We make attachments for compact wheel loaders and sell them through loader dealers to foresters, farms and firewood yards. We want a hydraulic log grapple with a powered rotator.

1. Volume: 300 a year.
2. Load: 1,000 kg of logs, sometimes gripped 0.5 m off their balance point. The grapple must not swing under the boom, because drivers push and place logs with it.
3. Opening: 1,200 mm between the tips. It must also hold a single 100 mm pole.
4. Grip: at least 2.5 kN at each tip anywhere in the travel. Full closing takes no more than 3.5 s.
5. Rotation: endless both ways, about 35 rpm unloaded, with a rated torque of 800 N m. A log that strikes a tree must not break the drive.
6. Supply: two double-acting circuits of 180 bar and 20 L/min each, flat-face couplers to ISO 16028 size 10, and no electrics. Proof pressure is 200 bar. Released control levers must stop and hold everything.
7. Hitch: the loader has a 34 mm top bar that lies against the attachment's plate, with 460 mm free between the hooks. Two locking pins, 340 mm apart, run parallel to the plate 32 mm behind it. They enter 22 mm holes about 170 mm below the bar.
8. Size and mass: closed, no more than 1,100 mm from the ground to the top of the hitch. No more than 175 kg complete.
9. Environment: rain, mud and bark, stored outdoors. All greasing is done from outside, and the jaw drive must come out in the field with hand tools.
10. Our shop: we are steel fabricators with a machine shop, and we cannot grind curved profiles. We supply our own spares, so the turning unit is made here around standard bearings, seals and valves.

---

**What the loads ask**

The 1,000 kg weighs 10 kN. Held 0.5 m off balance, it tilts the rotator with 5 kN m. Because the grapple may not swing, every joint up to the hitch has to carry that moment. The jaws have a harsher case: a log wedged against one jaw, which then takes the whole closing force.

**One cylinder floating between two jaws**

A fixed jaw opposite a moving one, 611 mm from pivot to tip, would need about 158 degrees of swing from the tips' meeting to 1,200 mm, which leaves a cylinder on a plain lever little arm at the ends. Two moving jaws could have a cylinder each. For the same grip from the same oil that means two of 50 mm bore and full stroke, double the seals and hose ends, and jaws that close unevenly when one meets the log first. I use one cylinder between the jaws and tie them with a guide bar.

The pivots are 530 mm apart. The cylinder has a 70 mm bore, a 40 mm rod and a 250 mm stroke, which swings the jaws 110 and 114 degrees.

- Push: 3,848 mm² × 18 MPa = 69 kN.
- Closing time: 0.96 L at 20 L/min = 2.9 s.
- Grip is weakest when closed. The cylinder's lever arms on the two jaws total about 58 mm, so each tip gets 69 × 58 / 2 / 611 = 3.3 kN. Half open it is about 8.5 kN.
- Rated load midway between the pivots: 2 × 5 kN × 265 / 58 = 46 kN on the cylinder, or 119 bar.

The outer jaw's side plates pass outside the inner jaw's with a 6 mm gap, so the tips cross and a thin pole is trapped under the frame.

**Bar and cylinder side by side**

Each jaw has three 10 mm lever plates on a 73 × 12.5 mm cross tube. The guide bar lies between the first two and the cylinder between the last two, 30 mm behind the middle plane. If the inner jaw alone is blocked near the closed end, the bar pulls about 69 × 38.6 / 31.5 = 85 kN. That is 114 MPa in its 62 × 12 mm section, and 71 MPa on two 30 × 20 mm bushes. Steel-backed bushes rated at 140 MPa carry it.

A through pin at each pivot would be simplest, but the centre line of the cylinder's 80 mm cap passes only 20 mm from the left pivot axis, so the cap lies in the pin's way. Each jaw therefore hangs on two short 30 mm pins, each held on both sides of a frame boss.

Side plates, doublers and tip blades are wear steel 450 HB. Levers, tubes and frame are S355.

**A rotator that is its own bearing**

A rack and pinion cannot turn endlessly. A small motor with a 4:1 gear stage would need a gear case in the height we want to save. I choose a direct orbital motor. A ten-lobed star drives the shaft, and an eleven-toothed ring orbits round it and acts as its own valve. It takes 382 cm³ a turn: 382 cm³ × 18 MPa / 2π = 1,090 N m before losses, and I rate it at 800 N m. The full 20 L/min would give 52 rpm, so a 1.8 mm orifice in each line holds the flow to about 13.5 L/min, or 35 rpm. A relief valve joins the two lines above 250 bar, so a struck log turns the motor.

Two taper roller bearings stand back to back with load centres 95 mm apart. The tilt puts 5,000 / 95 = 53 kN on each, against static ratings of 153 and 114 kN. The load hangs on an M45 nut that also sets the bearing play. Jaw oil passes through a feed-through and two bores in the shaft, so no hose limits the rotation.

**Sealing without a profile grinder**

The motor's lobes and valve face seal only by close fits. Star and ring are milled soft from 16MnCr5, case-hardened, ground flat to 0.025 mm under the height of their own stator, and lapped together as a pair. That costs bench time, and the three pieces must stay together as a set.

**Frame and hitch**

Two 8 mm cheeks, a folded 10 mm top plate and a belly plate form the frame. The rotator's flange bolts to it with four M16. Above the rotator, a 15 mm shelf takes ten M10 and is welded to a 10 mm hitch plate that leans 44 degrees. Two 20 mm hooks have a 35 mm seat for the 34 mm bar.

**How the pieces are made**

At 300 a year, plates are laser cut, and only the cheeks and top plate are bent. Pivot bosses, hubs and eyes are turned from thick-walled tube and reamed after welding, because welding pulls the bores. Lever and side-plate pin holes are bored in the welded jaw for the same reason. Housing, distributor and head are turned from continuous-cast ductile iron. The flanged shaft is the one forging, in 42CrMo4, induction hardened from the neck to the thread.

**Hoses**

Four supply hoses in wire guards run from the rotator's fixed head to the couplers, so they never twist. Two short hoses flex between the shaft's neck and the cylinder. The longer one is clipped to a cheek, clear of the levers.

**Assembly and service**

The inner jaw goes into the frame with the guide bar already pinned, then the outer jaw, then the cylinder from the left. The rotator is stacked upward on its shaft and bolted on, and the hitch comes last. Nine grease nipples are reached from outside, one of them through a hole in the inner jaw's side plate with the jaws open. Two pins and two hoses free the cylinder.

**Check against the brief**

1. Volume: the processes suit 300 a year. Not costed.
2. Load: the cylinder holds 1,000 kg at 119 bar, and the rotator's bearings carry the tilt. Nothing swings, because the rotator is bolted rigidly at both ends. Frame, jaws and hitch under the off-balance load: to be tested.
3. Opening: met, 1,203 mm between the leading points of the tips; their inner corners leave about 1,185 mm clear. The smallest log is about 70 mm by estimate, so a 100 mm pole is held.
4. Grip and closing: met, 3.3 kN at the worst point before pin friction, for which 0.8 kN is in hand, and 2.9 s. Greased bushes at a friction of 0.15 take about 3.3 × 4 × 0.15 × 15 / 58 = 0.5 kN of that.
5. Rotation: endless, and 35 rpm by calculation. Torque: to be tested on every unit. Leakage in warm oil also passes the orifices, and I estimate 820 N m at stall. The 250 bar relief valve is there for a struck log; its response is to be tested. It opens only at about 382 cm³ × 25 MPa / 2π = 1,520 N m, and whether the star and its octagon bear that has to be worked out before release.
6. Supply and couplers: met, with two double-acting circuits, four ISO 16028 size 10 plugs and no electrics. At 200 bar the barrel's plain wall sees 20 × 70 / (2 × 5) = 140 MPa; the proof test is still to be done. Closed loader valves stop both drives, but holding is missed. There is no holding valve, so a burst hose releases the load. A pilot-operated check valve must sit directly on the cylinder's closing port, with no hose between. It needs a relief valve round it, or it cuts the cylinder off from any overload relief in the loader when a driver pushes logs; the room for both beside the moving jaws has to be worked out. There is no brake, so the motor can creep under a steady side load. The rotator needs a spring-applied brake that holds an off-balance log on a slope but slips before a struck one harms the drive. A side load builds up pressure between the motor and the closed loader valves, and this must not reach the brake's release; how to lock it off, and the brake's torque, height and mass, have to be worked out.
7. Hitch: met on sizes, with 460 mm between the hooks and 22 mm pin holes 340 mm apart, 32 mm behind the plate and about 168 mm below the bar. The hook's neck is estimated at 180 MPa.
8. Height: about 960 mm, which leaves 140 mm for the brake; open until its height is known. Mass: I aimed at 139 kg, but the pieces add up to about 164 kg before the brake and check valve, so 175 kg is kept only if brake and valves stay within 11 kg. That is open too, and the whole is still to be weighed.
9. Greasing and field removal: met. The structure is painted, but the jaw pins have no seals and rely on fresh grease, so their wear in mud is to be tested.
10. Shop: met, with lapping as the price.

The thinnest structural margin is in the frame bushes: about 120 of 140 MPa when one jaw takes the whole force at 180 bar, if the bending pin loads only half their length. At 200 bar they would see 120 × 200 / 180 = 133 MPa, so the proof test must load both jaws, whatever the tubes can take.

With a 7 mm wall, the cross tubes would see an estimated 310 MPa against 355 in the same case, and about 345 MPa at 200 bar. A tube that gives way can drop the log, so both tubes have a 12.5 mm wall: 310 × (73⁴ − 59⁴) / (73⁴ − 48⁴) = 219 MPa at 180 bar, and 243 MPa at 200 bar. The thicker wall adds about 5 kg to a mass already above my aim.

The model below has neither the cylinder's check valve nor the rotator's brake. No grapple should be released before both are in, and together they may add no more than the 11 kg left under the limit.

design.py (build123d, millimetres) builds the pieces and their assembly, and ends with product, the parts list, where each made piece names the folder of its shop programs. Its other words: bodies: what moves as one, the first standing still; joins: how the copies of a body hold; joints: a tree, each at 0 in the pose drawn; stops: copies that meet at the end of a range; loops: pins that close a linkage; couples: gears, screws, belts and cables; cables: drawn only; order: each copy with the way it comes from, and how far; show: about six seconds of the product at work; stands: false if it is held, hung or bolted down; mounted: what a wall, door or bench holds; part_of: the larger machine; carries: the load of its use; yearly: how many are made in a year; spec: the ratings, loads, sizes and flows of such a product; turn: leaves its place by turning; drives: what moves each axis; tools: tool points with their payload. Part 1 of 3:

FILE: design.py
"""Hydraulic log grapple, 1200 mm opening, with a rigid orbital rotator and a plate for a compact loader's quick hitch."""
import math

from build123d import *


BASE = (Align.CENTER, Align.CENTER, Align.MIN)
HANG = (Align.CENTER, Align.CENTER, Align.MAX)
FLIP = Rot(180, 0, 0)
NEAR, FAR = -1, 1
SIDES = (NEAR, FAR)


def polar(radius, angle):
    return radius * math.cos(math.radians(angle)), radius * math.sin(math.radians(angle))


def tan(angle):
    return math.tan(math.radians(angle))


# ---- Linkage, closed. Points on a jaw are (x, z) from its pivot.
PIVOT_X = 265
PIVOT_Z = 299.2  # the closed jaws rest on the ground
ROD_LEVER = polar(95, 26)  # outer jaw: pin of rod and guide bar
LINK_LEVER = polar(88, -13)  # inner jaw: pin of the guide bar; it leads, so that the tips cross 10 apart
BASE_LEVER = polar(60, 163)  # inner jaw: pin of the cylinder's base
TUBE_AT = (0, -88)
STROKE = 250  # opens the tips to 1200
OUTER_SWING, INNER_SWING = 109.6, 114.3  # what the stroke gives
LINK_SPAN = Vector(2 * PIVOT_X, 0) + Vector(ROD_LEVER) - Vector(LINK_LEVER)
RAM_SPAN = Vector(2 * PIVOT_X, 0) + Vector(ROD_LEVER) - Vector(BASE_LEVER)
LINK_RISE = math.degrees(math.atan2(LINK_SPAN.Y, LINK_SPAN.X))
RAM_RISE = math.degrees(math.atan2(RAM_SPAN.Y, RAM_SPAN.X))

# ---- Threads: major diameter, pitch, tap drill
M5, M6, M8, M10, M16 = (5, 0.8, 4.2), (6, 1, 5), (8, 1.25, 6.8), (10, 1.5, 8.5), (16, 2, 14)
M8_FINE, M14_FINE, M22_FINE, M45_FINE = (8, 1, 7), (14, 1.5, 12.5), (22, 1.5, 20.5), (45, 1.5, 43.5)
UNF34 = (19.05, 1.588, 17.5)  # 3/4-16 UNF
FLANGE_NUT = (24, 14.9, 4.2)  # ISO 7040 M16: across flats, thread, collar
LOCK_WASHER_M8, LOCK_WASHER_M10 = (8.1, 14.8, 2), (10.2, 18.1, 2.2)  # DIN 127 B
G38 = (16.66, 1.337, 15.25)  # ISO 228 G 3/8
DRILL_POINT = 140
PORT_THREAD, PORT_DEPTH, PORT_FACE_D = 13, 16, 26
SQUEEZE = 0.11  # of a seal's wall, at each lip
WELD_GAP = 0.3  # on the diameter, where a tube or boss is welded through a plate
EDGE_BREAK = 0.4  # on the cut edges of plates: milled on the large ones, tumbled on the small; left undrawn

# ---- Pins and bushes
PIN_HOLE, PIN_PLAY = 30, 0.12
PIN_D = PIN_HOLE - PIN_PLAY
BUSH_OD, BUSH_GRIP = 34, 0.06  # a wrapped bush is sold so much over its H7 seat
FRAME_BUSH_L, EYE_BUSH_L, LINK_BUSH_L = 40, 30, 20
END_FLOAT = 1
RETAINER_T, RETAINER_R, RETAINER_TAIL_R, RETAINER_REACH, RETAINER_BOLT_HOLE = 6, 26, 13, 40, 9
RETAINER_BOLT_L = 16
OUTER_TAIL, INNER_TAIL = 235, -43  # the way each retainer points
PIN_HEAD = RETAINER_T + 1
PIN_RECESS_D, PIN_RECESS = 20, 4
NIPPLE_THREAD, GREASE_WAY_D = 8, 4
NIPPLE_CAP_D, NIPPLE_CAP_H, NIPPLE_CAP_AT = 9.5, 7, 4.8
PIN_SPARE = 2  # a long pin stands so far out of its last lever, whatever the welded levers measure
# The pins of guide bar and cylinder base are held at one end by a forked keeper on two flats, so that they turn in the bushes only
KEPT_HEAD, KEPT_FLATS, KEEPER_PLAY = 11, 22, 0.25
LINK_TAIL, BASE_TAIL = -110, -100

# ---- Jaws. A side plate's outline is a chain of tangent arcs from the tip, round the back and the head, along the belly.
SIDE_T, DOUBLER_T, LEVER_T = 8, 6, 10
OUTER_HEADING = -64
OUTER_OUTLINE = [(-599, -120), (-381, -280), (-186, -256), (47, -124), (68, -89), (28, 62), (-18, 82), (-117, -14), (-132, -63), (-247, -170), (-592, -114)]
INNER_HEADING = -124
INNER_OUTLINE = [(601, -122), (418, -272), (123, -261), (-52, -117), (-66, -67), (-5, 69), (32, 82), (113, -1), (126, -62), (277, -197), (594, -115)]
DOUBLER_BELLY = [(-562, -145), (-335, -200), (-133, -83)]
DOUBLER_HEEL = [(-78, -105), (-63, -145), (-62, -187)]
DOUBLER_BACK = [(-195, -251), (-390, -270), (-562, -162)]
DOUBLER_MIDS = [(-128, -222), (-292, -276), (-484, -232)]
ACCESS_HOLE = 31  # with the jaws open, the guide bar's pin is greased and drawn through it
TUBE_OD, TUBE_PROUD, TUBE_CHAMFER, TUBE_MOUTH = 73, 10, 0.5, 2.5  # its ends are chamfered outside, and more in the bore
TUBE_WALL = 12.5  # behind the bore's chamfer; one jaw alone may take the whole cylinder force
LEVER_Y = 98  # outer faces of the near and far levers
MID_LEVER_Y = -28  # far face of the middle one
LEVER_PIVOT_R, LEVER_TUBE_R, ROD_EAR_R, INNER_EAR_R = 35, 48, 39, 34
CROWN_AT, CROWN_R = (-6, 35), 38
BOSS_OD, BOSS_L = 60, 42
INNER_Y = LEVER_Y + 2 * END_FLOAT + BOSS_L  # inside faces of the inner jaw's side plates
JAW_GAP = 6
OUTER_Y = INNER_Y + SIDE_T + JAW_GAP
SPACER_OD, SPACER_L = 56, OUTER_Y - INNER_Y
BLADE_W, BLADE_T, BLADE_EDGE, BLADE_BEVEL = 60, 10, 3, 35
OUTER_BLADE_LIE, INNER_BLADE_LIE = -57, -129

# ---- Guide bar
LINK_T, LINK_W, LINK_END_R = 12, 62, 38
HUB_OD = 54
HUB_L = MID_LEVER_Y - LEVER_T + LEVER_Y - LEVER_T - 2 * END_FLOAT
LINK_Y = (MID_LEVER_Y - LEVER_Y) / 2

# ---- Frame, heights from the pivots
FRAME_TOP, FRAME_BOTTOM = 185, -115
CHEEK_T, CHEEK_Y, CHEEK_END_R, CHEEK_FOLD, CHEEK_LEAN, CHEEK_BEND_R = 8, 134, 44, 98, 10, 20  # the base pin is drawn past the round end
SHOULDER = 41  # slope of the shoulders
SHOULDER_X = PIVOT_X + CHEEK_END_R / math.sin(math.radians(SHOULDER)) - FRAME_TOP / tan(SHOULDER)
CHEEK_CHIN = [(215, -50), (160, FRAME_BOTTOM)]  # clears the cross tube
HAND_HOLE, HAND_HOLE_Z = (136, 32), 150
TOP_T, TOP_BEND_R, TOP_WING = 10, 25, 60
TOP_NOTCH = [(26, 68), (34, 76), (38, 92), (TOP_WING, 96)]  # hose way: along the wing, half width
BELLY_L, BELLY_T, BELLY_Z = 280, 6, FRAME_BOTTOM + 3
RATING_PLATE, RATING_AT = (84, 52, 0.5), (8, 70)
BEND_K = 0.43

# ---- Cylinder 70/40
RAM_Y = (MID_LEVER_Y + LEVER_Y - LEVER_T) / 2
BORE, BARREL_OD, ROD_D = 70, 80, 40
EYE_OD, EYE_FLAT, EYE_FLAT_W = 62, 24, BARREL_OD + 4  # the flat clears the faces of gland and cap
EYE_L = LEVER_Y - LEVER_T - MID_LEVER_Y - 2 * END_FLOAT
GUARD_ANGLE, GUARD_SEAT, GUARD_OD, GUARD_ID, GUARD_H = 100, 28, 26, 18, 13
CAP_NECK, CAP_L, CAP_SPIGOT, CAP_PORT, CAP_PORT_SEAT, OIL_WAY_D = 8, 38, 3, 21, 37.5, 8  # 4 of land lie between the port's face and the barrel's weld
PISTON_L, PISTON_PLAY, PISTON_RECESS_D, PISTON_RECESS, PISTON_KEY_R = 34, 0.3, 50, 2, 19
PISTON_SEAL_D, PISTON_SEAL_W, GUIDE_T, GUIDE_W, PISTON_LAND = 59, 6, 1.5, 8, 3
PISTON_BORE, PISTON_SEAT, PISTON_LOCK_L = 25, 10, 16
ROD_RING_D, ROD_RING_W, ROD_RING_AT = 21.8, 2.6, 2.5
GLAND_L, GLAND_NOSE_D, GLAND_NOSE, GLAND_FLANGE = 43, 60, 7, 6
GLAND_THREAD_D, GLAND_PITCH, GLAND_THREAD_L = 74, 1.5, 16
GLAND_RING_D, GLAND_RING_W, GLAND_RING_AT, GLAND_PLAY = 65.2, 4, 10, 0.1
BACKUP_T = 1.3  # a back-up ring on the air side keeps the O-ring out of the gap
GLAND_GUIDE_AT, ROD_SEAL_AT, ROD_WIPER_AT = 4, 20, 35
GLAND_KEY_D, GLAND_KEY_DEEP, GLAND_KEY_R = 6, 5, 31
CUP_WALL, CUP_H, CUP_GROOVE, WIPER_WALL, WIPER_W = 5, 7, 8, 4, 4
PORT_BOSS_OD, PORT_BOSS_H, PORT_BOSS_SEAT = 26, 16, 38
BARREL_AT = EYE_FLAT + CAP_L
PISTON_AT = BARREL_AT + CAP_SPIGOT + STROKE
GLAND_AT = PISTON_AT + PISTON_L
BARREL_L = GLAND_AT + GLAND_L - GLAND_FLANGE - BARREL_AT
BARREL_PORT = GLAND_AT + GLAND_NOSE / 2 - BARREL_AT
ROD_L = RAM_SPAN.length - EYE_FLAT - GLAND_AT
ROD_END_L = PISTON_L - PISTON_RECESS
ROD_THREAD_L = ROD_END_L - PISTON_SEAT
CAP_ELBOW_TURN, GLAND_ELBOW_TURN = 35, 20

# ---- Rotator
ROTATOR_Z = PIVOT_Z + FRAME_TOP
FLANGE_T, FLANGE_SQUARE, FLANGE_HOLE, ARM_W, FLANGE_CORE_R, ARM_FILLET = 36, 140, 17.5, 38, 57, 12  # 4 x M16 on a 140 square
PILOT_D, PILOT_H = 80, 4
NECK_D, NECK_TOP, NECK_PORT_Z, NECK_PORT_SEAT = 100, 64, 50, 48
HOUSING_Z, STATOR_Z, DISTRIBUTOR_Z, HEAD_Z, ROTATOR_H = 66, 122, 150, 173, 230
BODY_D, HEAD_D, HOUSING_FOOT_D, HOUSING_CONE, STEP_Z, STEP_H = 168, 178, 124, 36, 163, 6
HOUSING_H, SET_H, DISTRIBUTOR_H, HEAD_H = STATOR_Z - HOUSING_Z, DISTRIBUTOR_Z - STATOR_Z, HEAD_Z - DISTRIBUTOR_Z, ROTATOR_H - HEAD_Z
FLUTES, FLUTE_D, FLUTE_DEEP = 6, 12, 2.5
# bore, outside, width, inner ring, outer ring, corner, roller, rollers, raceway angle, roller angle, apex, apex to roller
LOWER_BEARING = (70, 110, 25, 25, 19, 1.5, 9.6, 26, 16.2, 14.6, -161, 178.5)  # ISO 355, 32014
UPPER_BEARING = (45, 80, 26, 26, 20.5, 1.5, 8.6, 19, 14.3, 12.6, -129, 144.7)  # ISO 355, 33109
LOWER_SEAT, UPPER_SEAT, BEARING_GRIP, CUP_GRIP = 104, 156, 0.03, 0.05  # backs of the cups; shaft m6, housing P7
LOWER_SHOULDER, NUT_Z = LOWER_SEAT - LOWER_BEARING[2], UPPER_SEAT + UPPER_BEARING[2]
LOWER_ROOM_D, LOWER_ROOM, UPPER_ROOM_D, UPPER_ROOM = 100, 3, 71, 2.5  # behind each cup
NUT_D, NUT_H, NUT_KEY_D, NUT_KEY_R, NUT_LOCK_L = 66, 10, 5, 28, 10  # the load hangs on this nut, which also takes the play out of the bearings
THREAD_TOP, THREAD_RELIEF_Z, THREAD_RELIEF_W, THREAD_RELIEF_D = NUT_Z + NUT_H + 1, NUT_Z - 2.5, 3, 42.8
DIRT_SEAL, DIRT_SEAL_Z = (90, 110, 12), LOWER_SHOULDER - 0.5  # DIN 3760; its lip looks outward, and lets old grease out
HOUSING_NIPPLE, HOUSING_NIPPLE_SEAT = 180, 83
SEAL_LAND_D, SHAFT_PLAY, SHAFT_SEAL_Z, SHAFT_SEAL_WALL, SHAFT_SEAL_W = 65, 0.3, 111, 5.5, 4.2
DRIVE_D, DRIVE_FLATS, DRIVE_AF, DRIVE_RUN_OUT, DRIVE_TOP = 62, 8, 58, 3, DISTRIBUTOR_Z - 1  # the octagon that the star drives
NOSE_D, NOSE_PLAY, SHAFT_TOP, CHAMBER_TOP, POCKET_TOP = 36, 0.2, 219, 224, THREAD_TOP + 1
SHAFT_FILLETS = {FLANGE_T: 3, NECK_TOP: 1.2, LOWER_SHOULDER: 1.2, DRIVE_TOP: 5, THREAD_TOP: 1.2}  # height of a shoulder: radius at its root
FEED_GROOVE_D, FEED_SEAL_W, FEED_SEAL_Z, FEED_W, FEED_Z, FEED_D = 44, 4, (196.5, 211), 6, 205.5, 5.5
SHAFT_WAY_X, SHAFT_WAY_Z, LOWER_PLUG_L, UPPER_PLUG_L = 9.5, 138, 10, 8  # DIN 906
# Motor: the ring orbits round the star without turning, between two fixed faces, and is its own valve.
# A slot from each chamber uncovers one of two ways in the distributor: the feed while the chamber grows, the return while it shrinks.
LOBES, ECCENTRIC, SET_PLAY = 10, 2.5, 0.04  # 382 cm3 a turn
LOBE_PLAY, END_PLAY = 0.02, 0.025  # they seal the chambers: star and ring are lapped in as a pair, and ground to the height of their own stator
ROTOR_H = SET_H - END_PLAY
CHAMBERS = LOBES + 1
TOOTH_CIRCLE_R, TOOTH_R, RING_ROOT_R, RING_R, RING_LUG_R, RING_FILLET = 47, 7, 45.5, 54, 7, 5.5
CORNER_HOLE_D, CORNER_HOLE_R = 5, 29.5  # they clear the corners of the star's octagon
LUG_PLAY, RIM_PLAY = 0.1, 0.3  # the pockets have room for what the ring grows in hardening
POCKET_R = RING_LUG_R + ECCENTRIC + LUG_PLAY
SLOT_W, SLOT_DEEP, METER_D, METER_R = 3, 4, 3.5, 51
FACE_SEAL_D, FACE_SEAL_W, FACE_SEAL_DEEP = 97, 3, 2
FLOOR_FILLET = 0.5  # in the ring's slots and groove, so that it does not crack in the quench
GALLERY_RINGS, CORD, CORD_W, CORD_DEEP, BODY_RING = (84, 105, 126), 2, 2.6, 1.5, 130  # static O-rings, in faces that the tie screws press together
GALLERY_W, GALLERY_DEEP = 4, 3
GALLERY_RS = [(inner + outer) / 4 + CORD_W / 2 for inner, outer in zip(GALLERY_RINGS, GALLERY_RINGS[1:])]
MOTOR_PORTS = dict(zip((-140, -40), GALLERY_RS))  # angle of the port: radius of the gallery that it feeds
JAW_PORTS = {-108: (FEED_GROOVE_D / 2, FEED_Z), -72: (NOSE_D / 2, CHAMBER_TOP - 3.5)}  # angle: where its drilling ends
HEAD_PORT_Z, HEAD_PORT_SEAT = 210, 87.5
ORIFICE_D, INSERT_L = 1.8, 6  # one in each motor way: 13.5 L/min at 180 bar
CHECK_R = 32  # two check valves drain the case into whichever motor line is the return
VENT_ANGLE, VENT_D, VENT_R, VENT_RECESS_D, VENT_RECESS = 4 * 360 / CHAMBERS, 4, 60, 128, 1  # from the room round the ring to the case
RELIEF_ANGLE, RELIEF_THREAD, RELIEF_ROOM, RELIEF_NOSE_D, RELIEF_NOSE = 144, 13, 19, 12.7, 30  # cross-port relief valve; cartridge cavity size 08, two-way
RELIEF_RING_D, RELIEF_RING_DEEP, RELIEF_RING_ANGLE = 20.6, 2.5, 15  # seat of the cartridge's O-ring, ISO 11926-1
RELIEF_LEAD, RELIEF_LEAD_ANGLE = 3, 20  # leads the seal of its nose in
RELIEF_SPOT_D, RELIEF_SPOT_DEEP = 6, 1.5  # spot face, square to the slanted way from the outer gallery; it stays between the O-rings
TIES, TIE_R, TIE_SEAT, TIE_L, TIE_HOLE, TIE_POCKET_D, TIE_THREAD, TIE_DEPTH = 8, 75, 100, 90, 11, 17, 20, 23
DOWEL, DOWEL_IN = (8, 80), 15
TOP_BOLTS, TOP_BOLT_R, TOP_BOLT_HOLE, TOP_BOLT_L, TOP_THREAD, TOP_DEPTH = 10, 72.5, 11, 30, 18, 23  # 10 x M10 on a 145 circle

# ---- Hitch
SHELF_Z = ROTATOR_Z + ROTATOR_H
SHELF_T, SHELF_W, SHELF_FRONT, SHELF_BACK, SHELF_CORNER = 15, 280, -147, 150, 10
SHELF_HOLE, SHELF_HOLES = 9, [(-116, -125), (0, -125), (116, -125), (-70, -68)]
HITCH_W, HITCH_H, HITCH_T, HITCH_LEAN, HITCH_CORNER = 576, 335, 10, 44, 3
LIFT_HOLE, LIFT_HOLE_DOWN = 18, 24
GUSSET_T, GUSSET_X, GUSSET_LEAN, GUSSET_H, GUSSET_FRONT, GUSSET_LAND = 10, 134, 15, 136, -135, 6
HOOK_T, HOOK_X, HOOK_CORNER, HOOK_HEEL = 20, 230, 7, 3
HOOK_BAR_D, HOOK_PLAY, HOOK_BAR_DOWN = 34, 1, 130  # the loader's top bar, which lies against the plate
HOOK_SEAT = HOOK_BAR_D + HOOK_PLAY
HOOK_OUTLINE = [(15, 0), (15, 16), (154, 86), (176, 86), (176, 46), (145, HOOK_SEAT)]  # down the plate, out from its back; 33 thick behind the seat
LUG_T, LUG_X, LUG_UP, LUG_W, LUG_REACH, LUG_HOLE = 15, 170, 30, 60, 32, 22  # the loader's locking pins

# ---- Hoses: compact two-braid DN10, which bends to R 65
HOSE_D, HOSE_BORE, COIL_WIRE, COIL_PITCH, COIL_R = 17, 8, 2.5, 7, 10.2
SEAL_T, STUD_L, FITTING_AF, FITTING_HEX, FERRULE_D, FERRULE_L = 2, 12, 22, 8, 22, 30
TAIL_L = FITTING_HEX + 2 + FERRULE_L
ADAPTOR_L, SWIVEL_NECK, SWIVEL_NUT = 40, 4, 19  # a spanner reaches it beyond the rotator's flange
SWIVEL_L = ADAPTOR_L + SWIVEL_NECK + SWIVEL_NUT
BENT_ANGLE, BENT_R, BENT_LEG, BENT_D, BENT_ROLL = 45, 20, 6, 13, 70  # the right hose's end, turned toward the near cheek
HOSE_SEAT, ELBOW_H, ELBOW_NECK = 24, 20, 14
CLIP_AT, CLIP_DIP, CLIP_W, CLIP_T, CLIP_REACH, CLIP_HOLE = (160, 88), 15, 12, 1.8, 16, 7  # holds the right hose to the near cheek, out of the way of rod eye and levers
CLIP_STUD_L, CLIP_STUD_FLANGE, CLIP_WASHER = 12, 6.5, (5.3, 10, 1)  # ISO 13918 PT, ISO 7089
COUPLER_BODY, COUPLER_NOSE_D, COUPLER_NOSE = 32, 19.7, 24  # ISO 16028, size 10
DUST_CAP_D, DUST_CAP_L, DUST_CAP_RIM_D = 28, 40, 35
TETHER_L, TETHER_W, TETHER_T = 16, 8, 2
# the supply hoses as they hang, from the rotator's ports round to the couplers behind the hitch plate: x, y, height over the pivots
SUPPLY_HOSES = {
    -140: [(-166, -114, 381), (-245, -135, 340), (-336, -135, 288), (-409, -100, 268), (-440, -30, 290), (-414, 40, 344), (-382, 100, 429), (-322, 138, 484), (-200, 158, 526), (-40, 170, 546), (110, 186, 532), (218, 190, 513)],
    -108: [(-66, -168, 386), (-122, -208, 347), (-206, -225, 289), (-290, -190, 261), (-359, -100, 286), (-391, 10, 348), (-372, 108, 408), (-318, 164, 458), (-190, 186, 508), (-30, 194, 524), (150, 160, 514), (250, 152, 507), (312, 142, 499)],
    -72: [(54, -172, 384), (104, -218, 349), (185, -245, 309), (279, -225, 284), (367, -150, 269), (428, -60, 280), (439, 30, 351), (376, 118, 420), (262, 204, 474), (110, 232, 498), (-90, 230, 504), (-220, 220, 498), (-300, 214, 494)],
    -40: [(148, -125, 369), (193, -142, 318), (255, -135, 282), (314, -90, 259), (362, -20, 289), (374, 60, 370), (322, 156, 424), (232, 228, 450), (90, 258, 470), (-80, 260, 474), (-220, 252, 460), (-300, 245, 443)],
}
LEFT_HOSE = [(-227, -12, 224), (-264, -40, 192), (-264, -62, 139), (-232, -63, 100), (-118, -22, 95)]
RIGHT_HOSE_ARCH = [(209, -67, 258), (261, -97, 246), (290, -117, 200), (276, -126, 142), (230, -117, 105)]
RIGHT_HOSE_RUN = [(84, -115, 69), (14, -108, 57), (-56, -92, 54), (-122, -67, 61), (-184, -35, 73)]  # from the clip to the cap


# ---- Features that several pieces share

def drilled(d, depth, thread=None, thread_depth=0):
    """A hole down from z = 0 that ends in the drill's point, tapped at its mouth if a thread is given."""
    mouth = [(thread / 2, 0), (thread / 2, -thread_depth), (d / 2, -thread_depth)] if thread else [(d / 2, 0)]
    with BuildPart() as hole:
        with BuildSketch(Plane.XZ):
            Polygon((0, 0), *mouth, (d / 2, -depth), (0, -depth - d / 2 / tan(DRILL_POINT / 2)), align=None)
        revolve(axis=Axis.Z)
    return hole.part


def tapped(size, thread_depth, depth):
    return drilled(size[2], depth, size[0], thread_depth)


def radial(angle, r, z):
    """A plane on a round piece that looks outward."""
    return Plane(origin=(*polar(r, angle), z), x_dir=(0, 0, 1), z_dir=(*polar(1, angle), 0))


def slant(start, end):
    """A slanted oil way between two points: a plane just outside its mouth, and its depth from there."""
    out = Vector(start) - Vector(end)
    return Plane(origin=Vector(start) + out.normalized() * 2, z_dir=out), out.length + 2


def band(inside, outside, z, width):
    """A ring of rectangular section: a groove, or what lies in one."""
    with BuildPart() as ring:
        with BuildSketch(Plane.XY.offset(z)):
            Circle(outside / 2)
            Circle(inside / 2, mode=Mode.SUBTRACT)
        extrude(amount=width)
    return ring.part


def sleeve(outside, inside, length, edge=1):
    with BuildPart() as piece:
        add(band(inside, outside, 0, length))
        chamfer(piece.edges().filter_by(GeomType.CIRCLE), edge)
    return piece.part


def web(*discs):
    """Discs (centre, radius), listed anticlockwise, and the plate between their outer tangents."""
    touch = []
    for (a, ra), (b, rb) in zip(discs, discs[1:] + discs[:1]):
        span = Vector(b) - Vector(a)
        out = span.normalized().rotate(Axis.Z, -math.degrees(math.acos((ra - rb) / span.length)))
        touch.append((Vector(a) + out * ra, Vector(b) + out * rb))
    with BuildSketch() as outline:
        with BuildLine():
            for (start, end), (after, _) in zip(touch, touch[1:] + touch[:1]):
                Line(start, end)
                TangentArc(end, after, tangent=end - start)
        make_face()
    return outline.sketch


def sickle(heading, points):
    with BuildSketch() as outline:
        with BuildLine():
            way = polar(1, heading)
            for start, end in zip(points, points[1:]):
                way = TangentArc(start, end, tangent=way) % 1
            Line(points[-1], points[0])
        make_face()
    return outline.sketch


def jaw_plate(outline, thickness, pins, bolt=None, access=None):
    """A plate of a jaw: the cross tube's hole, bored pin holes, and the retainer's thread."""
    with BuildPart() as plate:
        with BuildSketch():
            add(outline)
            with Locations(TUBE_AT):
                Circle((TUBE_OD + WELD_GAP) / 2, mode=Mode.SUBTRACT)
            with Locations(*pins):
                Circle(PIN_HOLE / 2, mode=Mode.SUBTRACT)
            for at, d in ((bolt, M8[0]), (access, ACCESS_HOLE)):
                if at is not None:
                    with Locations(at):
                        Circle(d / 2, mode=Mode.SUBTRACT)
        extrude(amount=thickness)
    return plate.part


# ---- Hitch

def make_hitch_plate():
    with BuildPart() as plate:
        with BuildSketch():
            RectangleRounded(HITCH_W, HITCH_H, HITCH_CORNER, align=(Align.CENTER, Align.MIN))
            with Locations((0, HITCH_H - LIFT_HOLE_DOWN)):
                Circle(LIFT_HOLE / 2, mode=Mode.SUBTRACT)
        extrude(amount=HITCH_T)
    return plate.part


TOP_BOLT_AT = [polar(TOP_BOLT_R, 90 + 360 * k / TOP_BOLTS) for k in range(TOP_BOLTS)]
SHELF_LAND = 2


def make_shelf():
    back = SHELF_BACK - SHELF_LAND * tan(HITCH_LEAN)
    with BuildPart() as shelf:
        with BuildSketch() as flat:
            with Locations((0, SHELF_FRONT)):
                Rectangle(SHELF_W, back - SHELF_FRONT, align=(Align.CENTER, Align.MIN))
            fillet(flat.vertices().group_by(Axis.Y)[0], SHELF_CORNER)
            with Locations(*TOP_BOLT_AT):
                Circle(TOP_BOLT_HOLE / 2, mode=Mode.SUBTRACT)
            with Locations(*SHELF_HOLES):
                Circle(SHELF_HOLE / 2, mode=Mode.SUBTRACT)
        extrude(amount=SHELF_T)
        split(bisect_by=Plane(origin=(0, SHELF_BACK, 0), z_dir=(0, *polar(1, HITCH_LEAN))), keep=Keep.BOTTOM)  # bevel against the hitch plate
    return shelf.part


def make_gusset():
    """It leans outward, and stands on the lower edge of its outer face."""
    upright = math.cos(math.radians(GUSSET_LEAN))
    heel = SHELF_BACK - (SHELF_T + GUSSET_T * math.sin(math.radians(GUSSET_LEAN))) * tan(HITCH_LEAN)
    peak = heel - GUSSET_H * upright * tan(HITCH_LEAN)
    with BuildPart() as gusset:
        with BuildSketch():
            Polygon((GUSSET_FRONT, 0), (heel, 0), (peak, GUSSET_H), (peak - GUSSET_LAND, GUSSET_H), (GUSSET_FRONT, GUSSET_LAND), align=None)
        extrude(amount=GUSSET_T)
    return gusset.part


def make_hook():
    """Its seat is a circle that touches the plate; the heel is cut off blunt, outside that circle."""
    r = HOOK_SEAT / 2
    heel = HOOK_BAR_DOWN - math.sqrt(r ** 2 - (r - HOOK_HEEL) ** 2)
    with BuildPart() as hook:
        with BuildSketch() as flat:
            with BuildLine():
                Polyline((heel, HOOK_HEEL), (heel, 0), *HOOK_OUTLINE, (HOOK_BAR_DOWN, HOOK_SEAT))
                ThreePointArc((HOOK_BAR_DOWN, HOOK_SEAT), (HOOK_BAR_DOWN - r, r), (heel, HOOK_HEEL))
            make_face()
            fillet([flat.vertices().sort_by_distance(corner)[0] for corner in HOOK_OUTLINE[1:]], HOOK_CORNER)
        extrude(amount=HOOK_T)
    return hook.part


def make_lock_lug():
    with BuildPart() as lug:
        with BuildSketch():
            Rectangle(LUG_W, LUG_REACH, align=(Align.CENTER, Align.MIN))
            with Locations((0, LUG_REACH)):
                Circle(LUG_W / 2)
                Circle(LUG_HOLE / 2, mode=Mode.SUBTRACT)
        extrude(amount=LUG_T)
    return lug.part


# ---- Rotator

TIE_AT = [polar(TIE_R, 360 * (k + 0.5) / TIES) for k in range(TIES)]
DOWEL_AT = [polar(TIE_R, 90), polar(TIE_R, 270)]
FLUTE_AT = [polar((BODY_D + FLUTE_D) / 2 - FLUTE_DEEP, 360 * k / FLUTES) for k in range(FLUTES)]
GALLERY_AT = [polar(r, angle) for angle, r in MOTOR_PORTS.items()]
CHECK_AT = [polar(CHECK_R, angle) for angle in MOTOR_PORTS]
CHAMBER_ANGLES = [360 * (k + 0.5) / CHAMBERS for k in range(CHAMBERS)]
FLANGE_BOLT_AT = [(x * FLANGE_SQUARE / 2, y * FLANGE_SQUARE / 2) for x, y in ((1, 1), (-1, 1), (-1, -1), (1, -1))]
SHAFT_WAYS = {0: SHAFT_WAY_X, 180: -SHAFT_WAY_X}
PORT_H, POCKET_H = HEAD_PORT_Z - HEAD_Z, POCKET_TOP - HEAD_Z
MOTOR_WAY_L, RELIEF_WAY_L = (HEAD_PORT_SEAT - r + OIL_WAY_D / 2 for r in (CHECK_R, GALLERY_RS[0]))
RELIEF_SEAT = radial(RELIEF_ANGLE, HEAD_PORT_SEAT, PORT_H)
# the cavity's two cones: diameter and depth of the mouth, length, angle
RELIEF_CONES = [(RELIEF_RING_D, 0, RELIEF_RING_DEEP, RELIEF_RING_ANGLE), (RELIEF_NOSE_D + 2 * RELIEF_LEAD * tan(RELIEF_LEAD_ANGLE), RELIEF_ROOM, RELIEF_LEAD, RELIEF_LEAD_ANGLE)]
# from the inner gallery to the relief valve's nose, and from the outer one to its side
RELIEF_WAYS = [slant((*polar(gallery, RELIEF_ANGLE), 0), (*polar(r, RELIEF_ANGLE), z))
               for gallery, r, z in zip(GALLERY_RS, (GALLERY_RS[0], HEAD_PORT_SEAT - (RELIEF_THREAD + RELIEF_ROOM) / 2), (PORT_H, PORT_H - UNF34[2] / 2 + 2))]
RELIEF_SPOT = Plane(origin=polar(GALLERY_RS[1], RELIEF_ANGLE), z_dir=RELIEF_WAYS[1][0].z_dir).offset(-RELIEF_SPOT_DEEP)
METER_WAYS = [slant(*(Vector(r, side * (SLOT_W + METER_D) / 2, z).rotate(Axis.Z, angle) for r, z in ((METER_R, 0), (gallery, DISTRIBUTOR_H - GALLERY_DEEP + 1))))
              for angle in CHAMBER_ANGLES for side, gallery in zip(SIDES, GALLERY_RS)]
VENT = radial(VENT_ANGLE, BODY_D / 2, UPPER_SEAT - DISTRIBUTOR_Z)
VENT_L = (BODY_D - UPPER_ROOM_D) / 2 + 1
GREASE_PORT = radial(HOUSING_NIPPLE, HOUSING_NIPPLE_SEAT, LOWER_SEAT + LOWER_ROOM - HOUSING_Z)
GREASE_WAY_L, GREASE_FACE_D = HOUSING_NIPPLE_SEAT - LOWER_ROOM_D / 2 + 2, 13
NUT_LOCK = radial(0, NUT_D / 2, NUT_H / 2)
NUT_KEYS = [Plane(origin=(0, side * NUT_KEY_R, NUT_H)) for side in SIDES]


def jaw_drilling(angle):
    """The slanted way from a jaw port to the feed-through: the plane at its start, and its length."""
    r, z = JAW_PORTS[angle]
    start = Vector(*polar(HEAD_PORT_SEAT - PORT_DEPTH / 2, angle), PORT_H)
    way = start - Vector(*polar(r, angle), z - HEAD_Z)
    return Plane(origin=start, z_dir=way), way.length + 2


def make_rotator_head():
    """Its pocket takes the shaft's nut, and centres it on the upper bearing's cup."""
    r, pocket, nose, roof = HEAD_D / 2, (UPPER_BEARING[1] + CUP_GRIP) / 2, (NOSE_D + NOSE_PLAY) / 2, CHAMBER_TOP - HEAD_Z
    with BuildPart() as head:
        with BuildSketch(Plane.XZ):
            Polygon((pocket + 0.5, 0), (r - 1, 0), (r, 1), (r, HEAD_H - 1), (r - 1, HEAD_H), (0, HEAD_H), (0, roof), (nose, roof),
                    (nose, POCKET_H + 0.5), (nose + 0.5, POCKET_H), (pocket, POCKET_H), (pocket, 0.5), align=None)
        revolve(axis=Axis.Z)
        for z in FEED_SEAL_Z:  # feed-through: two seals, and the oil groove between them
            add(band(NOSE_D, FEED_GROOVE_D, z - HEAD_Z, FEED_SEAL_W), mode=Mode.SUBTRACT)
        add(band(NOSE_D, FEED_GROOVE_D, FEED_Z - FEED_W / 2 - HEAD_Z, FEED_W), mode=Mode.SUBTRACT)
        with Locations(Pos(0, 0, HEAD_H)), Locations(*TOP_BOLT_AT):
            add(tapped(M10, TOP_THREAD, TOP_DEPTH), mode=Mode.SUBTRACT)
        with Locations(*[Pos(*at) * FLIP for at in TIE_AT]):
            add(tapped(M10, TIE_THREAD, TIE_DEPTH), mode=Mode.SUBTRACT)
        with Locations(*[Pos(*at) * FLIP for at in DOWEL_AT]):
            add(drilled(DOWEL[0], DOWEL_IN + 2), mode=Mode.SUBTRACT)
        with Locations(*[Pos(*at) * FLIP for at in GALLERY_AT]):  # ways to the galleries, with the orifices' threads
            add(tapped(M5, INSERT_L + 2, PORT_H), mode=Mode.SUBTRACT)
        with Locations(*[Pos(*at, POCKET_H) * FLIP for at in CHECK_AT]):
            add(tapped(M8_FINE, INSERT_L + 2, PORT_H - POCKET_H), mode=Mode.SUBTRACT)
        for angle in (*MOTOR_PORTS, *JAW_PORTS):
            with Locations(radial(angle, HEAD_PORT_SEAT, PORT_H)):
                Cylinder(PORT_FACE_D / 2, r, align=BASE, mode=Mode.SUBTRACT)
                add(tapped(G38, PORT_THREAD, PORT_DEPTH), mode=Mode.SUBTRACT)
                if angle in MOTOR_PORTS:
                    add(drilled(OIL_WAY_D, MOTOR_WAY_L), mode=Mode.SUBTRACT)
        for angle in JAW_PORTS:
            start, length = jaw_drilling(angle)
            with Locations(start):
                add(drilled(FEED_D, length), mode=Mode.SUBTRACT)
        with Locations(RELIEF_SEAT):
            Cylinder(PORT_FACE_D / 2, r, align=BASE, mode=Mode.SUBTRACT)
            for step in (tapped(UNF34, RELIEF_THREAD, RELIEF_ROOM), drilled(RELIEF_NOSE_D, RELIEF_NOSE), drilled(OIL_WAY_D, RELIEF_WAY_L)):
                add(step, mode=Mode.SUBTRACT)
            for mouth, depth, length, angle in RELIEF_CONES:
                with Locations((0, 0, -depth)):
                    Cone(mouth / 2 - length * tan(angle), mouth / 2, length, align=HANG, mode=Mode.SUBTRACT)
        for start, length in RELIEF_WAYS:
            with Locations(start):
                add(drilled(M5[2], length), mode=Mode.SUBTRACT)
        with Locations(RELIEF_SPOT):
            Cylinder(RELIEF_SPOT_D / 2, RELIEF_SPOT_D, align=BASE, mode=Mode.SUBTRACT)
    return head.part


def make_bearing_housing():
    """Its top is one ground face, on which stator, ring and star all lie."""
    r, land, cup, room = BODY_D / 2, (SEAL_LAND_D + SHAFT_PLAY) / 2, (LOWER_BEARING[1] - CUP_GRIP) / 2, LOWER_ROOM_D / 2
    seat = LOWER_SEAT - HOUSING_Z
    roof = seat + LOWER_ROOM
    with BuildPart() as housing:
        with BuildSketch(Plane.XZ):
            Polygon((cup + 0.5, 0), (HOUSING_FOOT_D / 2, 0), (r, HOUSING_CONE), (r, HOUSING_H - 1), (r - 1, HOUSING_H), (land + 0.3, HOUSING_H), (land, HOUSING_H - 0.3),
                    (land, roof + 0.5), (land + 0.5, roof), (room, roof), (room, seat), (cup, seat), (cup, 1.5), align=None)
        revolve(axis=Axis.Z)
        add(band(SEAL_LAND_D, SEAL_LAND_D + 2 * SHAFT_SEAL_WALL, SHAFT_SEAL_Z - HOUSING_Z, SHAFT_SEAL_W), mode=Mode.SUBTRACT)
        add(band(BODY_RING, BODY_RING + 2 * CORD_W, HOUSING_H - CORD_DEEP, CORD_DEEP), mode=Mode.SUBTRACT)
        with Locations(*TIE_AT):
            Cylinder(TIE_HOLE / 2, HOUSING_H, align=BASE, mode=Mode.SUBTRACT)
            Cylinder(TIE_POCKET_D / 2, TIE_SEAT - HOUSING_Z, align=BASE, mode=Mode.SUBTRACT)
        with Locations(Pos(0, 0, HOUSING_H)), Locations(*DOWEL_AT):
            add(drilled(DOWEL[0], DOWEL_IN + 2), mode=Mode.SUBTRACT)
        with Locations(GREASE_PORT):  # the lower bearing lies outside the oil, and is greased
            Cylinder(GREASE_FACE_D / 2, r, align=BASE, mode=Mode.SUBTRACT)
            add(tapped(M8_FINE, NIPPLE_THREAD, NIPPLE_THREAD + 2), mode=Mode.SUBTRACT)
            add(drilled(GREASE_WAY_D, GREASE_WAY_L), mode=Mode.SUBTRACT)
    return housing.part


def flange_outline():
    with BuildSketch() as star:
        Circle(FLANGE_CORE_R)
        for angle in (45, -45):
            SlotCenterToCenter(FLANGE_SQUARE * math.sqrt(2), ARM_W, rotation=angle)
        fillet(star.vertices().filter_by(lambda v: abs(math.hypot(v.X, v.Y) - FLANGE_CORE_R) < 0.1 and min(abs(v.X), abs(v.Y)) > 1), ARM_FILLET)
    return star.sketch


def shaft_outline():
    """Half section of the turned shaft: pilot, neck, land of the dirt seal, lower bearing seat, land of the oil seal, drive, upper bearing seat, thread, nose."""
    pilot, neck, dirt, land, drive, thread, nose = (d / 2 for d in (PILOT_D - WELD_GAP, NECK_D, DIRT_SEAL[0], SEAL_LAND_D, DRIVE_D, M45_FINE[0], NOSE_D))
    lower, upper = ((sizes[0] + BEARING_GRIP) / 2 for sizes in (LOWER_BEARING, UPPER_BEARING))
    foot = STATOR_Z - DRIVE_RUN_OUT
    return [(0, -PILOT_H), (pilot - 1, -PILOT_H), (pilot, 1 - PILOT_H), (pilot, 0), (FLANGE_CORE_R - 1, 0), (FLANGE_CORE_R - 1, FLANGE_T), (neck, FLANGE_T), (neck, NECK_TOP - 0.5), (neck - 0.5, NECK_TOP),
            (dirt, NECK_TOP), (dirt, LOWER_SHOULDER - 4), (dirt - 2, LOWER_SHOULDER), (lower, LOWER_SHOULDER), (lower, LOWER_SEAT), (land, LOWER_SEAT + LOWER_ROOM), (land, foot - 3), (drive, foot),
            (drive, DRIVE_TOP - 1), (drive - 1, DRIVE_TOP), (upper, DRIVE_TOP), (upper, THREAD_RELIEF_Z - 1), (thread, THREAD_RELIEF_Z + 1), (thread, THREAD_TOP - 1), (thread - 1, THREAD_TOP),
            (nose, THREAD_TOP), (nose, SHAFT_TOP - 2), (nose - 0.7, SHAFT_TOP), (0, SHAFT_TOP)]


def drive_flat():
    """What the cutter takes off for one flat of the octagon; it runs out in a radius."""
    with BuildPart() as cut:
        with BuildSketch(Plane.XZ):
            with Locations((DRIVE_AF / 2 - SET_PLAY, STATOR_Z - DRIVE_RUN_OUT)):
                RectangleRounded(SET_H, SET_H + 3 * DRIVE_RUN_OUT, DRIVE_RUN_OUT, align=(Align.MIN, Align.MIN))
        extrude(amount=DRIVE_D / 2, both=True)
    return cut.part


def make_flange_shaft():
    with BuildPart() as shaft:
        with BuildSketch(Plane.XZ) as half:
            Polygon(*shaft_outline(), align=None)
            for z, radius in SHAFT_FILLETS.items():
                fillet(half.vertices().filter_by_position(Axis.Y, z - 0.1, z + 0.1).sort_by(Axis.X)[0], radius)
            with Locations(((THREAD_RELIEF_D + THREAD_RELIEF_W) / 2, THREAD_RELIEF_Z)):
                Circle(THREAD_RELIEF_W / 2, mode=Mode.SUBTRACT)
        revolve(axis=Axis.Z)
        with BuildSketch():
            add(flange_outline())
            with Locations(*FLANGE_BOLT_AT):
                Circle(FLANGE_HOLE / 2, mode=Mode.SUBTRACT)
        extrude(amount=FLANGE_T)
        with PolarLocations(0, DRIVE_FLATS):
            add(drive_flat(), mode=Mode.SUBTRACT)
        for angle, x in SHAFT_WAYS.items():  # two oil ways, drilled from both ends
            with Locations(Pos(x, 0, -PILOT_H) * FLIP):
                add(tapped(M14_FINE, LOWER_PLUG_L + 3, SHAFT_WAY_Z + PILOT_H), mode=Mode.SUBTRACT)
            with Locations((x, 0, SHAFT_TOP)):
                add(tapped(M8_FINE, UPPER_PLUG_L + 1.5, SHAFT_TOP - SHAFT_WAY_Z) if x > 0 else drilled(M8_FINE[2], SHAFT_TOP - SHAFT_WAY_Z), mode=Mode.SUBTRACT)
            with Locations(radial(angle, NECK_PORT_SEAT, NECK_PORT_Z)):
                Cylinder(PORT_FACE_D / 2, NECK_D, align=BASE, mode=Mode.SUBTRACT)
                add(tapped(G38, PORT_THREAD, PORT_DEPTH), mode=Mode.SUBTRACT)
                add(drilled(OIL_WAY_D, NECK_PORT_SEAT - SHAFT_WAY_X), mode=Mode.SUBTRACT)
        with Locations(radial(0, NOSE_D / 2, FEED_Z)):
            add(drilled(FEED_D, NOSE_D / 2 - SHAFT_WAY_X), mode=Mode.SUBTRACT)
    return shaft.part


def make_shaft_nut():
    with BuildPart() as ring:
        Cylinder(NUT_D / 2, NUT_H, align=BASE)
        chamfer(ring.edges().filter_by(GeomType.CIRCLE), 0.5)
        Cylinder(M45_FINE[0] / 2, NUT_H, align=BASE, mode=Mode.SUBTRACT)
        with Locations(*NUT_KEYS):  # for a pin spanner
            add(drilled(NUT_KEY_D, NUT_H / 2), mode=Mode.SUBTRACT)
        with Locations(NUT_LOCK):
            Cylinder(M5[0] / 2, NUT_D / 2, align=HANG, mode=Mode.SUBTRACT)
    return ring.part


def make_distributor():
    """It is clamped between stator and head. Below is the motor's ported face; on top are the two galleries and the upper bearing's seat."""
    r, rim, bore, room, cup = (d / 2 for d in (BODY_D, HEAD_D, DRIVE_D, UPPER_ROOM_D, UPPER_BEARING[1] - CUP_GRIP))
    step, seat, top = STEP_Z - DISTRIBUTOR_Z, UPPER_SEAT - DISTRIBUTOR_Z, DISTRIBUTOR_H
    with BuildPart() as plate:
        with BuildSketch(Plane.XZ):
            Polygon((bore + 0.5, 0), (r - 1, 0), (r, 1), (r, step), (rim, step + STEP_H), (rim, top - 1), (rim - 1, top), (cup + 0.5, top), (cup, top - 1),
                    (cup, seat), (room, seat), (room, seat - UPPER_ROOM), (bore, seat - UPPER_ROOM), (bore, 0.5), align=None)
        revolve(axis=Axis.Z)
        add(band(BODY_RING, BODY_RING + 2 * CORD_W, 0, CORD_DEEP), mode=Mode.SUBTRACT)
        for d in GALLERY_RINGS:
            add(band(d, d + 2 * CORD_W, top - CORD_DEEP, CORD_DEEP), mode=Mode.SUBTRACT)
        for middle in GALLERY_RS:
            add(band(2 * middle - GALLERY_W, 2 * middle + GALLERY_W, top - GALLERY_DEEP, GALLERY_DEEP), mode=Mode.SUBTRACT)
        for start, length in METER_WAYS:
            with Locations(start):
                add(drilled(METER_D, length), mode=Mode.SUBTRACT)
        with Locations(VENT):
            add(tapped(M6, INSERT_L + 2, INSERT_L + 4), mode=Mode.SUBTRACT)
            add(drilled(VENT_D, VENT_L), mode=Mode.SUBTRACT)
        with Locations(Pos(*polar(VENT_R, VENT_ANGLE)) * FLIP):
            add(drilled(VENT_D - 1, seat), mode=Mode.SUBTRACT)
        with BuildSketch():
            add(through_holes())
        extrude(amount=top, mode=Mode.SUBTRACT)
        with Locations(*FLUTE_AT):
            Cylinder(FLUTE_D / 2, step, align=BASE, mode=Mode.SUBTRACT)
    return plate.part


def through_holes():
    """Of the tie screws and the dowels."""
    with BuildSketch() as holes:
        with Locations(*TIE_AT):
            Circle(TIE_HOLE / 2)
        with Locations(*DOWEL_AT):
            Circle((DOWEL[0] + SET_PLAY) / 2)
    return holes.sketch


STAR_CORNERS = [polar(CORNER_HOLE_R, 360 * (k + 0.5) / DRIVE_FLATS) for k in range(DRIVE_FLATS)]


def star_flank(angle, proud=0):
    """The star's lobes run at the teeth's radius inside an epitrochoid."""
    centre = Vector(polar(TOOTH_CIRCLE_R, angle)) - Vector(polar(ECCENTRIC, CHAMBERS * angle))
    out = Vector(polar(TOOTH_CIRCLE_R, angle)) - Vector(polar(ECCENTRIC * CHAMBERS, CHAMBERS * angle))
    return centre - out.normalized() * (TOOTH_R + LOBE_PLAY - proud)


def octagon():
    with BuildSketch() as bore:
        RegularPolygon(DRIVE_AF / 2, DRIVE_FLATS, major_radius=False, rotation=180 / DRIVE_FLATS)
    return bore.sketch


def make_rotor_star():
    with BuildPart() as star:
        with BuildSketch():
            with BuildLine():
                Spline(*[star_flank(360 * k / (36 * LOBES)) for k in range(36 * LOBES)], periodic=True)
            make_face()
            add(octagon(), mode=Mode.SUBTRACT)
            with Locations(*STAR_CORNERS):
                Circle(CORNER_HOLE_D / 2, mode=Mode.SUBTRACT)
        extrude(amount=ROTOR_H)
    return star.part


def lugged(rim, lug, corner):
    """A circle with a round lug behind each chamber."""
    with BuildSketch() as outline:
        Circle(rim)
        with PolarLocations(RING_R, CHAMBERS, CHAMBER_ANGLES[0]):
            Circle(lug)
        fillet(outline.vertices().filter_by(lambda v: abs(math.hypot(v.X, v.Y) - rim) < 0.01 and abs(v.Y) > 0.01), corner)
    return outline.sketch


def ring_bore():
    """Round teeth, and a chamber between each two."""
    with BuildSketch() as bore:
        Circle(RING_ROOT_R)
        with PolarLocations(TOOTH_CIRCLE_R, CHAMBERS):
            Circle(TOOTH_R, mode=Mode.SUBTRACT)
        fillet(bore.vertices().filter_by(lambda v: abs(math.hypot(v.X, v.Y) - RING_ROOT_R) < 0.01 and abs(v.Y) > 0.01), RING_FILLET)
    return bore.sketch


def make_orbit_ring():
    """Its lugs let it orbit in the stator, but not turn. Its valve face seals by its close end play."""
    with BuildPart() as ring:
        extrude(lugged(RING_R, RING_LUG_R, RING_FILLET), ROTOR_H)
        with BuildSketch(Plane.XY.offset(ROTOR_H)):
            with PolarLocations((RING_ROOT_R - SLOT_W + RING_R) / 2, CHAMBERS, CHAMBER_ANGLES[0]):
                SlotCenterToCenter(RING_R - RING_ROOT_R + SLOT_W, SLOT_W)
        extrude(amount=-SLOT_DEEP, mode=Mode.SUBTRACT)
        add(band(FACE_SEAL_D, FACE_SEAL_D + 2 * FACE_SEAL_W, 0, FACE_SEAL_DEEP), mode=Mode.SUBTRACT)
        floors = ring.faces().filter_by(Plane.XY).filter_by_position(Axis.Z, 0, ROTOR_H, inclusive=(False, False))
        fillet(floors.edges(), FLOOR_FILLET)
        extrude(ring_bore(), ROTOR_H, mode=Mode.SUBTRACT)
    return ring.part


def stator_bore(pocket=POCKET_R):
    return lugged(RING_R + ECCENTRIC + RIM_PLAY, pocket, RING_FILLET - ECCENTRIC)

def make_stator_ring():
    with BuildPart() as ring:
        Cylinder(BODY_D / 2, SET_H, align=BASE)
        chamfer(ring.edges().filter_by(GeomType.CIRCLE), 1)
        with Locations((0, 0, SET_H)):  # joins the pockets to the vent
            Cone(VENT_RECESS_D / 2 - VENT_RECESS, VENT_RECESS_D / 2, VENT_RECESS, align=HANG, mode=Mode.SUBTRACT)
        with BuildSketch():
            add([stator_bore(), through_holes()])
            with Locations(*FLUTE_AT):
                Circle(FLUTE_D / 2)
        extrude(amount=SET_H, mode=Mode.SUBTRACT)
    return ring.part


def bearing_cup(sizes):
    _, outside, _, _, width, corner, _, _, angle, _, apex, _ = sizes
    with BuildPart() as ring:
        Cylinder(outside / 2, width, align=BASE)
        fillet(ring.edges().filter_by(GeomType.CIRCLE).sort_by(Axis.Z)[0], corner)
        Cone(0.04 - apex * tan(angle), 0.04 + (width - apex) * tan(angle), width, align=BASE, mode=Mode.SUBTRACT)
    return ring.part


def bearing_cone(sizes):
    bore, outside, total, width, _, corner, roller, rollers, angle, lean, apex, reach = sizes
    taper, slope, long = tan(angle - lean), tan(2 * lean - angle), 0.68 * width
    low, high = total - 0.87 * width, total - 0.19 * width
    r_low, r_high = (low - apex) * slope + 0.05, (high - apex) * slope + 0.05
    cage, flare = (bore + outside) / 4 + 0.2 * roller, 0.41 * width * tan(lean)
    with BuildPart() as ring:
        with Locations((0, 0, (low + high) / 2)):
            Cone(cage - flare, cage + flare, 0.82 * width)
            Cone(cage - flare - 0.12 * roller, cage + flare - 0.12 * roller, 0.82 * width, mode=Mode.SUBTRACT)
        with Locations(*[Rot(0, 0, 360 * k / rollers) * Pos(0, 0, apex) * Rot(0, lean, 0) * Pos(0, 0, reach) for k in range(rollers)]):
            Cone((reach - long / 2) * taper, (reach + long / 2) * taper, long)
        with BuildSketch(Plane.XZ):
            Polygon((bore / 2, total - width), (r_low + 0.12 * roller, total - width), (r_low + 0.12 * roller, low), (r_low, low), (r_high, high),
                    (r_high + 0.35 * roller, high), (r_high + 0.35 * roller, total), (bore / 2, total), align=None)
        revolve(axis=Axis.Z)
        fillet(ring.edges().filter_by(GeomType.CIRCLE).group_by(Axis.Z)[-1].sort_by(SortBy.RADIUS)[0], corner)
    return ring.part


# ---- Frame

CHEEK_BEND = math.radians(CHEEK_LEAN) * (CHEEK_BEND_R + BEND_K * CHEEK_T)  # length of the bend in the flat
CHEEK_KNEE = CHEEK_FOLD + (CHEEK_BEND_R + CHEEK_T) * math.sin(math.radians(CHEEK_LEAN))  # height at which the bend ends


def cheek_flat():
    def unfolded(z):
        return CHEEK_FOLD + CHEEK_BEND + (z - CHEEK_KNEE) / math.cos(math.radians(CHEEK_LEAN))

    upper, lower = (Vector(PIVOT_X, 0) + Vector(polar(CHEEK_END_R, angle)) for angle in (90 - SHOULDER, -85))
    with BuildSketch() as flat:
        with BuildLine():
            Polyline((0, unfolded(FRAME_TOP)), (SHOULDER_X, unfolded(FRAME_TOP)), upper)
            ThreePointArc(upper, (PIVOT_X + CHEEK_END_R, 0), lower)
            Polyline(lower, *CHEEK_CHIN, (0, FRAME_BOTTOM))
            mirror(about=Plane.YZ)
        make_face()
        fillet(flat.vertices().filter_by(lambda v: 1 < abs(v.X) < PIVOT_X - 1), TOP_BEND_R + TOP_T)
        with Locations((-PIVOT_X, 0), (PIVOT_X, 0)):
            Circle((BOSS_OD + WELD_GAP) / 2, mode=Mode.SUBTRACT)
        with Locations((0, unfolded(HAND_HOLE_Z))):
            SlotOverall(*HAND_HOLE, mode=Mode.SUBTRACT)
    return flat.sketch


def make_cheek():
    """z = 0 is its outer face; the top folds inward."""
    flat, hinge = cheek_flat(), Axis((0, CHEEK_FOLD, CHEEK_BEND_R + CHEEK_T), (1, 0, 0))
    cuts = [Plane.XZ.offset(-CHEEK_FOLD - CHEEK_BEND * k / 2) for k in range(3)]
    lower, upper = flat.split(cuts[0], Keep.TOP), flat.split(cuts[2], Keep.BOTTOM)
    widths = [flat.split(cut, Keep.BOTTOM).bounding_box().size.X for cut in cuts]
    sections = [Face.make_rect(w, CHEEK_T, Plane.XZ).translate((0, CHEEK_FOLD, CHEEK_T / 2)).rotate(hinge, CHEEK_LEAN * k / 2) for k, w in enumerate(widths)]
    with BuildPart() as cheek:
        extrude(lower, CHEEK_T, dir=(0, 0, 1))
        loft(sections)
        extrude(upper.translate((0, -CHEEK_BEND, 0)).rotate(hinge, CHEEK_LEAN), CHEEK_T, dir=(0, *polar(1, 90 + CHEEK_LEAN)))
    return cheek.part


def between_cheeks(z):
    """Half the room between the cheeks at that height, above their fold."""
    return CHEEK_Y - CHEEK_T - (z - CHEEK_FOLD - CHEEK_BEND_R * tan(CHEEK_LEAN / 2)) * tan(CHEEK_LEAN)


TOP_FLAT = SHOULDER_X - (TOP_BEND_R + TOP_T) * tan(SHOULDER / 2)  # from the middle to the start of a bend
TOP_HALF_W = between_cheeks(FRAME_TOP)


def top_middle():
    with BuildSketch() as middle:
        Rectangle(2 * TOP_FLAT, 2 * TOP_HALF_W)
        Circle(PILOT_D / 2, mode=Mode.SUBTRACT)
        with Locations(*FLANGE_BOLT_AT):
            Circle(FLANGE_HOLE / 2, mode=Mode.SUBTRACT)
    return middle.sketch


def top_wing():
    drop = (TOP_BEND_R + TOP_T) * (1 - math.cos(math.radians(SHOULDER))) + TOP_WING * math.sin(math.radians(SHOULDER))
    half = [*TOP_NOTCH, (TOP_WING, between_cheeks(FRAME_TOP - drop)), (0, TOP_HALF_W)]
    with BuildSketch() as wing:
        Polygon(*half, *[(x, -y) for x, y in half[::-1]], align=None)
    return wing.sketch


def make_top_plate():
    """z = 0 is its underside; both wings fold down along the shoulders."""
    hinge = Axis((TOP_FLAT, 0, -TOP_BEND_R), (0, 1, 0))
    with BuildPart() as plate:
        with BuildSketch(Plane.YZ.offset(TOP_FLAT)):
            Rectangle(2 * TOP_HALF_W, TOP_T, align=(Align.CENTER, Align.MIN))
        revolve(axis=hinge, revolution_arc=SHOULDER)
        extrude(top_wing().translate((TOP_FLAT, 0, 0)).rotate(hinge, SHOULDER), TOP_T, dir=Vector(0, 0, 1).rotate(Axis.Y, SHOULDER))
        mirror(about=Plane.YZ)
        extrude(top_middle(), TOP_T, dir=(0, 0, 1))
    return plate.part


def make_belly_plate():
    with BuildPart() as plate:
        Box(BELLY_L, 2 * (CHEEK_Y - CHEEK_T), BELLY_T, align=BASE)
    return plate.part


def make_pivot_boss():
    return sleeve(BOSS_OD, BUSH_OD, BOSS_L)


def make_rating_plate():
    with BuildPart() as plate:
        with BuildSketch():
            RectangleRounded(*RATING_PLATE[:2], 3)
        extrude(amount=RATING_PLATE[2])
    return plate.part


# ---- Jaws

OUTER_BOLT, INNER_BOLT = polar(RETAINER_REACH, OUTER_TAIL), polar(RETAINER_REACH, INNER_TAIL)
ROD_BOLT, LINK_BOLT, BASE_BOLT = (Vector(at) + Vector(polar(RETAINER_REACH, tail)) for at, tail in ((ROD_LEVER, OUTER_TAIL), (LINK_LEVER, LINK_TAIL), (BASE_LEVER, BASE_TAIL)))
OUTER_TUBE_L, INNER_TUBE_L = (2 * (y + SIDE_T + TUBE_PROUD) for y in (OUTER_Y, INNER_Y))


def make_outer_side():
    return jaw_plate(sickle(OUTER_HEADING, OUTER_OUTLINE), SIDE_T, [(0, 0)], OUTER_BOLT)


def make_inner_side():
    return jaw_plate(sickle(INNER_HEADING, INNER_OUTLINE), SIDE_T, [(0, 0)], INNER_BOLT, LINK_LEVER)


def make_doubler():
    back = [DOUBLER_HEEL[-1], *DOUBLER_BACK]
    with BuildPart() as doubler:
        with BuildSketch():
            with BuildLine():
                ThreePointArc(*DOUBLER_BELLY)
                Polyline(DOUBLER_BELLY[-1], *DOUBLER_HEEL)
                for start, mid, end in zip(back, DOUBLER_MIDS, back[1:]):
                    ThreePointArc(start, mid, end)
                Line(back[-1], DOUBLER_BELLY[0])
            make_face()
        extrude(amount=DOUBLER_T, dir=(0, 0, 1))
    return doubler.part


def make_outer_lever():
    return jaw_plate(web(((0, 0), LEVER_PIVOT_R), (TUBE_AT, LEVER_TUBE_R), (ROD_LEVER, ROD_EAR_R)), LEVER_T, [(0, 0), ROD_LEVER], ROD_BOLT)


def make_link_lever():
    return jaw_plate(web((CROWN_AT, CROWN_R), (TUBE_AT, LEVER_TUBE_R), (LINK_LEVER, INNER_EAR_R)), LEVER_T, [(0, 0), LINK_LEVER], LINK_BOLT)


def make_base_lever():
    outline = web((CROWN_AT, CROWN_R), (BASE_LEVER, INNER_EAR_R), (TUBE_AT, LEVER_TUBE_R), (LINK_LEVER, INNER_EAR_R))
    return jaw_plate(outline, LEVER_T, [(0, 0), LINK_LEVER, BASE_LEVER], BASE_BOLT)


def make_spacer_boss():
    return sleeve(SPACER_OD, PIN_HOLE, SPACER_L, 0.5)


def jaw_tube(length):
    with BuildPart() as tube:
        add(band(TUBE_OD - 2 * TUBE_WALL, TUBE_OD, 0, length))
        chamfer(tube.edges().filter_by(GeomType.CIRCLE).group_by(SortBy.RADIUS)[0], TUBE_MOUTH)
        chamfer(tube.edges().filter_by(GeomType.CIRCLE).group_by(SortBy.RADIUS)[-1], TUBE_CHAMFER)
    return tube.part


def make_outer_tube():
    return jaw_tube(OUTER_TUBE_L)


def make_inner_tube():
    return jaw_tube(INNER_TUBE_L)


def blade(length):
    with BuildPart() as strip:
        with BuildSketch(Plane.XZ):
            Polygon((0, 0), (BLADE_W, 0), (BLADE_W, BLADE_T), ((BLADE_T - BLADE_EDGE) / tan(BLADE_BEVEL), BLADE_T), (0, BLADE_EDGE), align=None)
        extrude(amount=length / 2, both=True)
    return strip.part


def make_outer_blade():
    return blade(2 * OUTER_Y)


def make_inner_blade():
    return blade(2 * INNER_Y)


def make_guide_bar():
    with BuildPart() as bar:
        with BuildSketch() as flat:
            Rectangle(LINK_SPAN.length, LINK_W, align=(Align.MIN, Align.CENTER))
            with Locations((0, 0), (LINK_SPAN.length, 0)):
                Circle(LINK_END_R)
            fillet(flat.vertices().filter_by(lambda v: abs(abs(v.Y) - LINK_W / 2) < 0.1), 4 * LINK_END_R)
            with Locations((0, 0), (LINK_SPAN.length, 0)):
                Circle((HUB_OD + WELD_GAP) / 2, mode=Mode.SUBTRACT)
        extrude(amount=LINK_T)
    return bar.part


def make_guide_hub():
    return sleeve(HUB_OD, BUSH_OD, HUB_L)


# ---- Pins: length under the retainer, and how far down the grease comes out

INNER_PIN = (INNER_Y + SIDE_T - LEVER_Y + LEVER_T, SIDE_T + END_FLOAT + BOSS_L / 2)
OUTER_PIN = (INNER_PIN[0] + SPACER_L, INNER_PIN[1] + SPACER_L)
ROD_PIN = (2 * LEVER_Y + PIN_SPARE, LEVER_Y + LINK_Y)
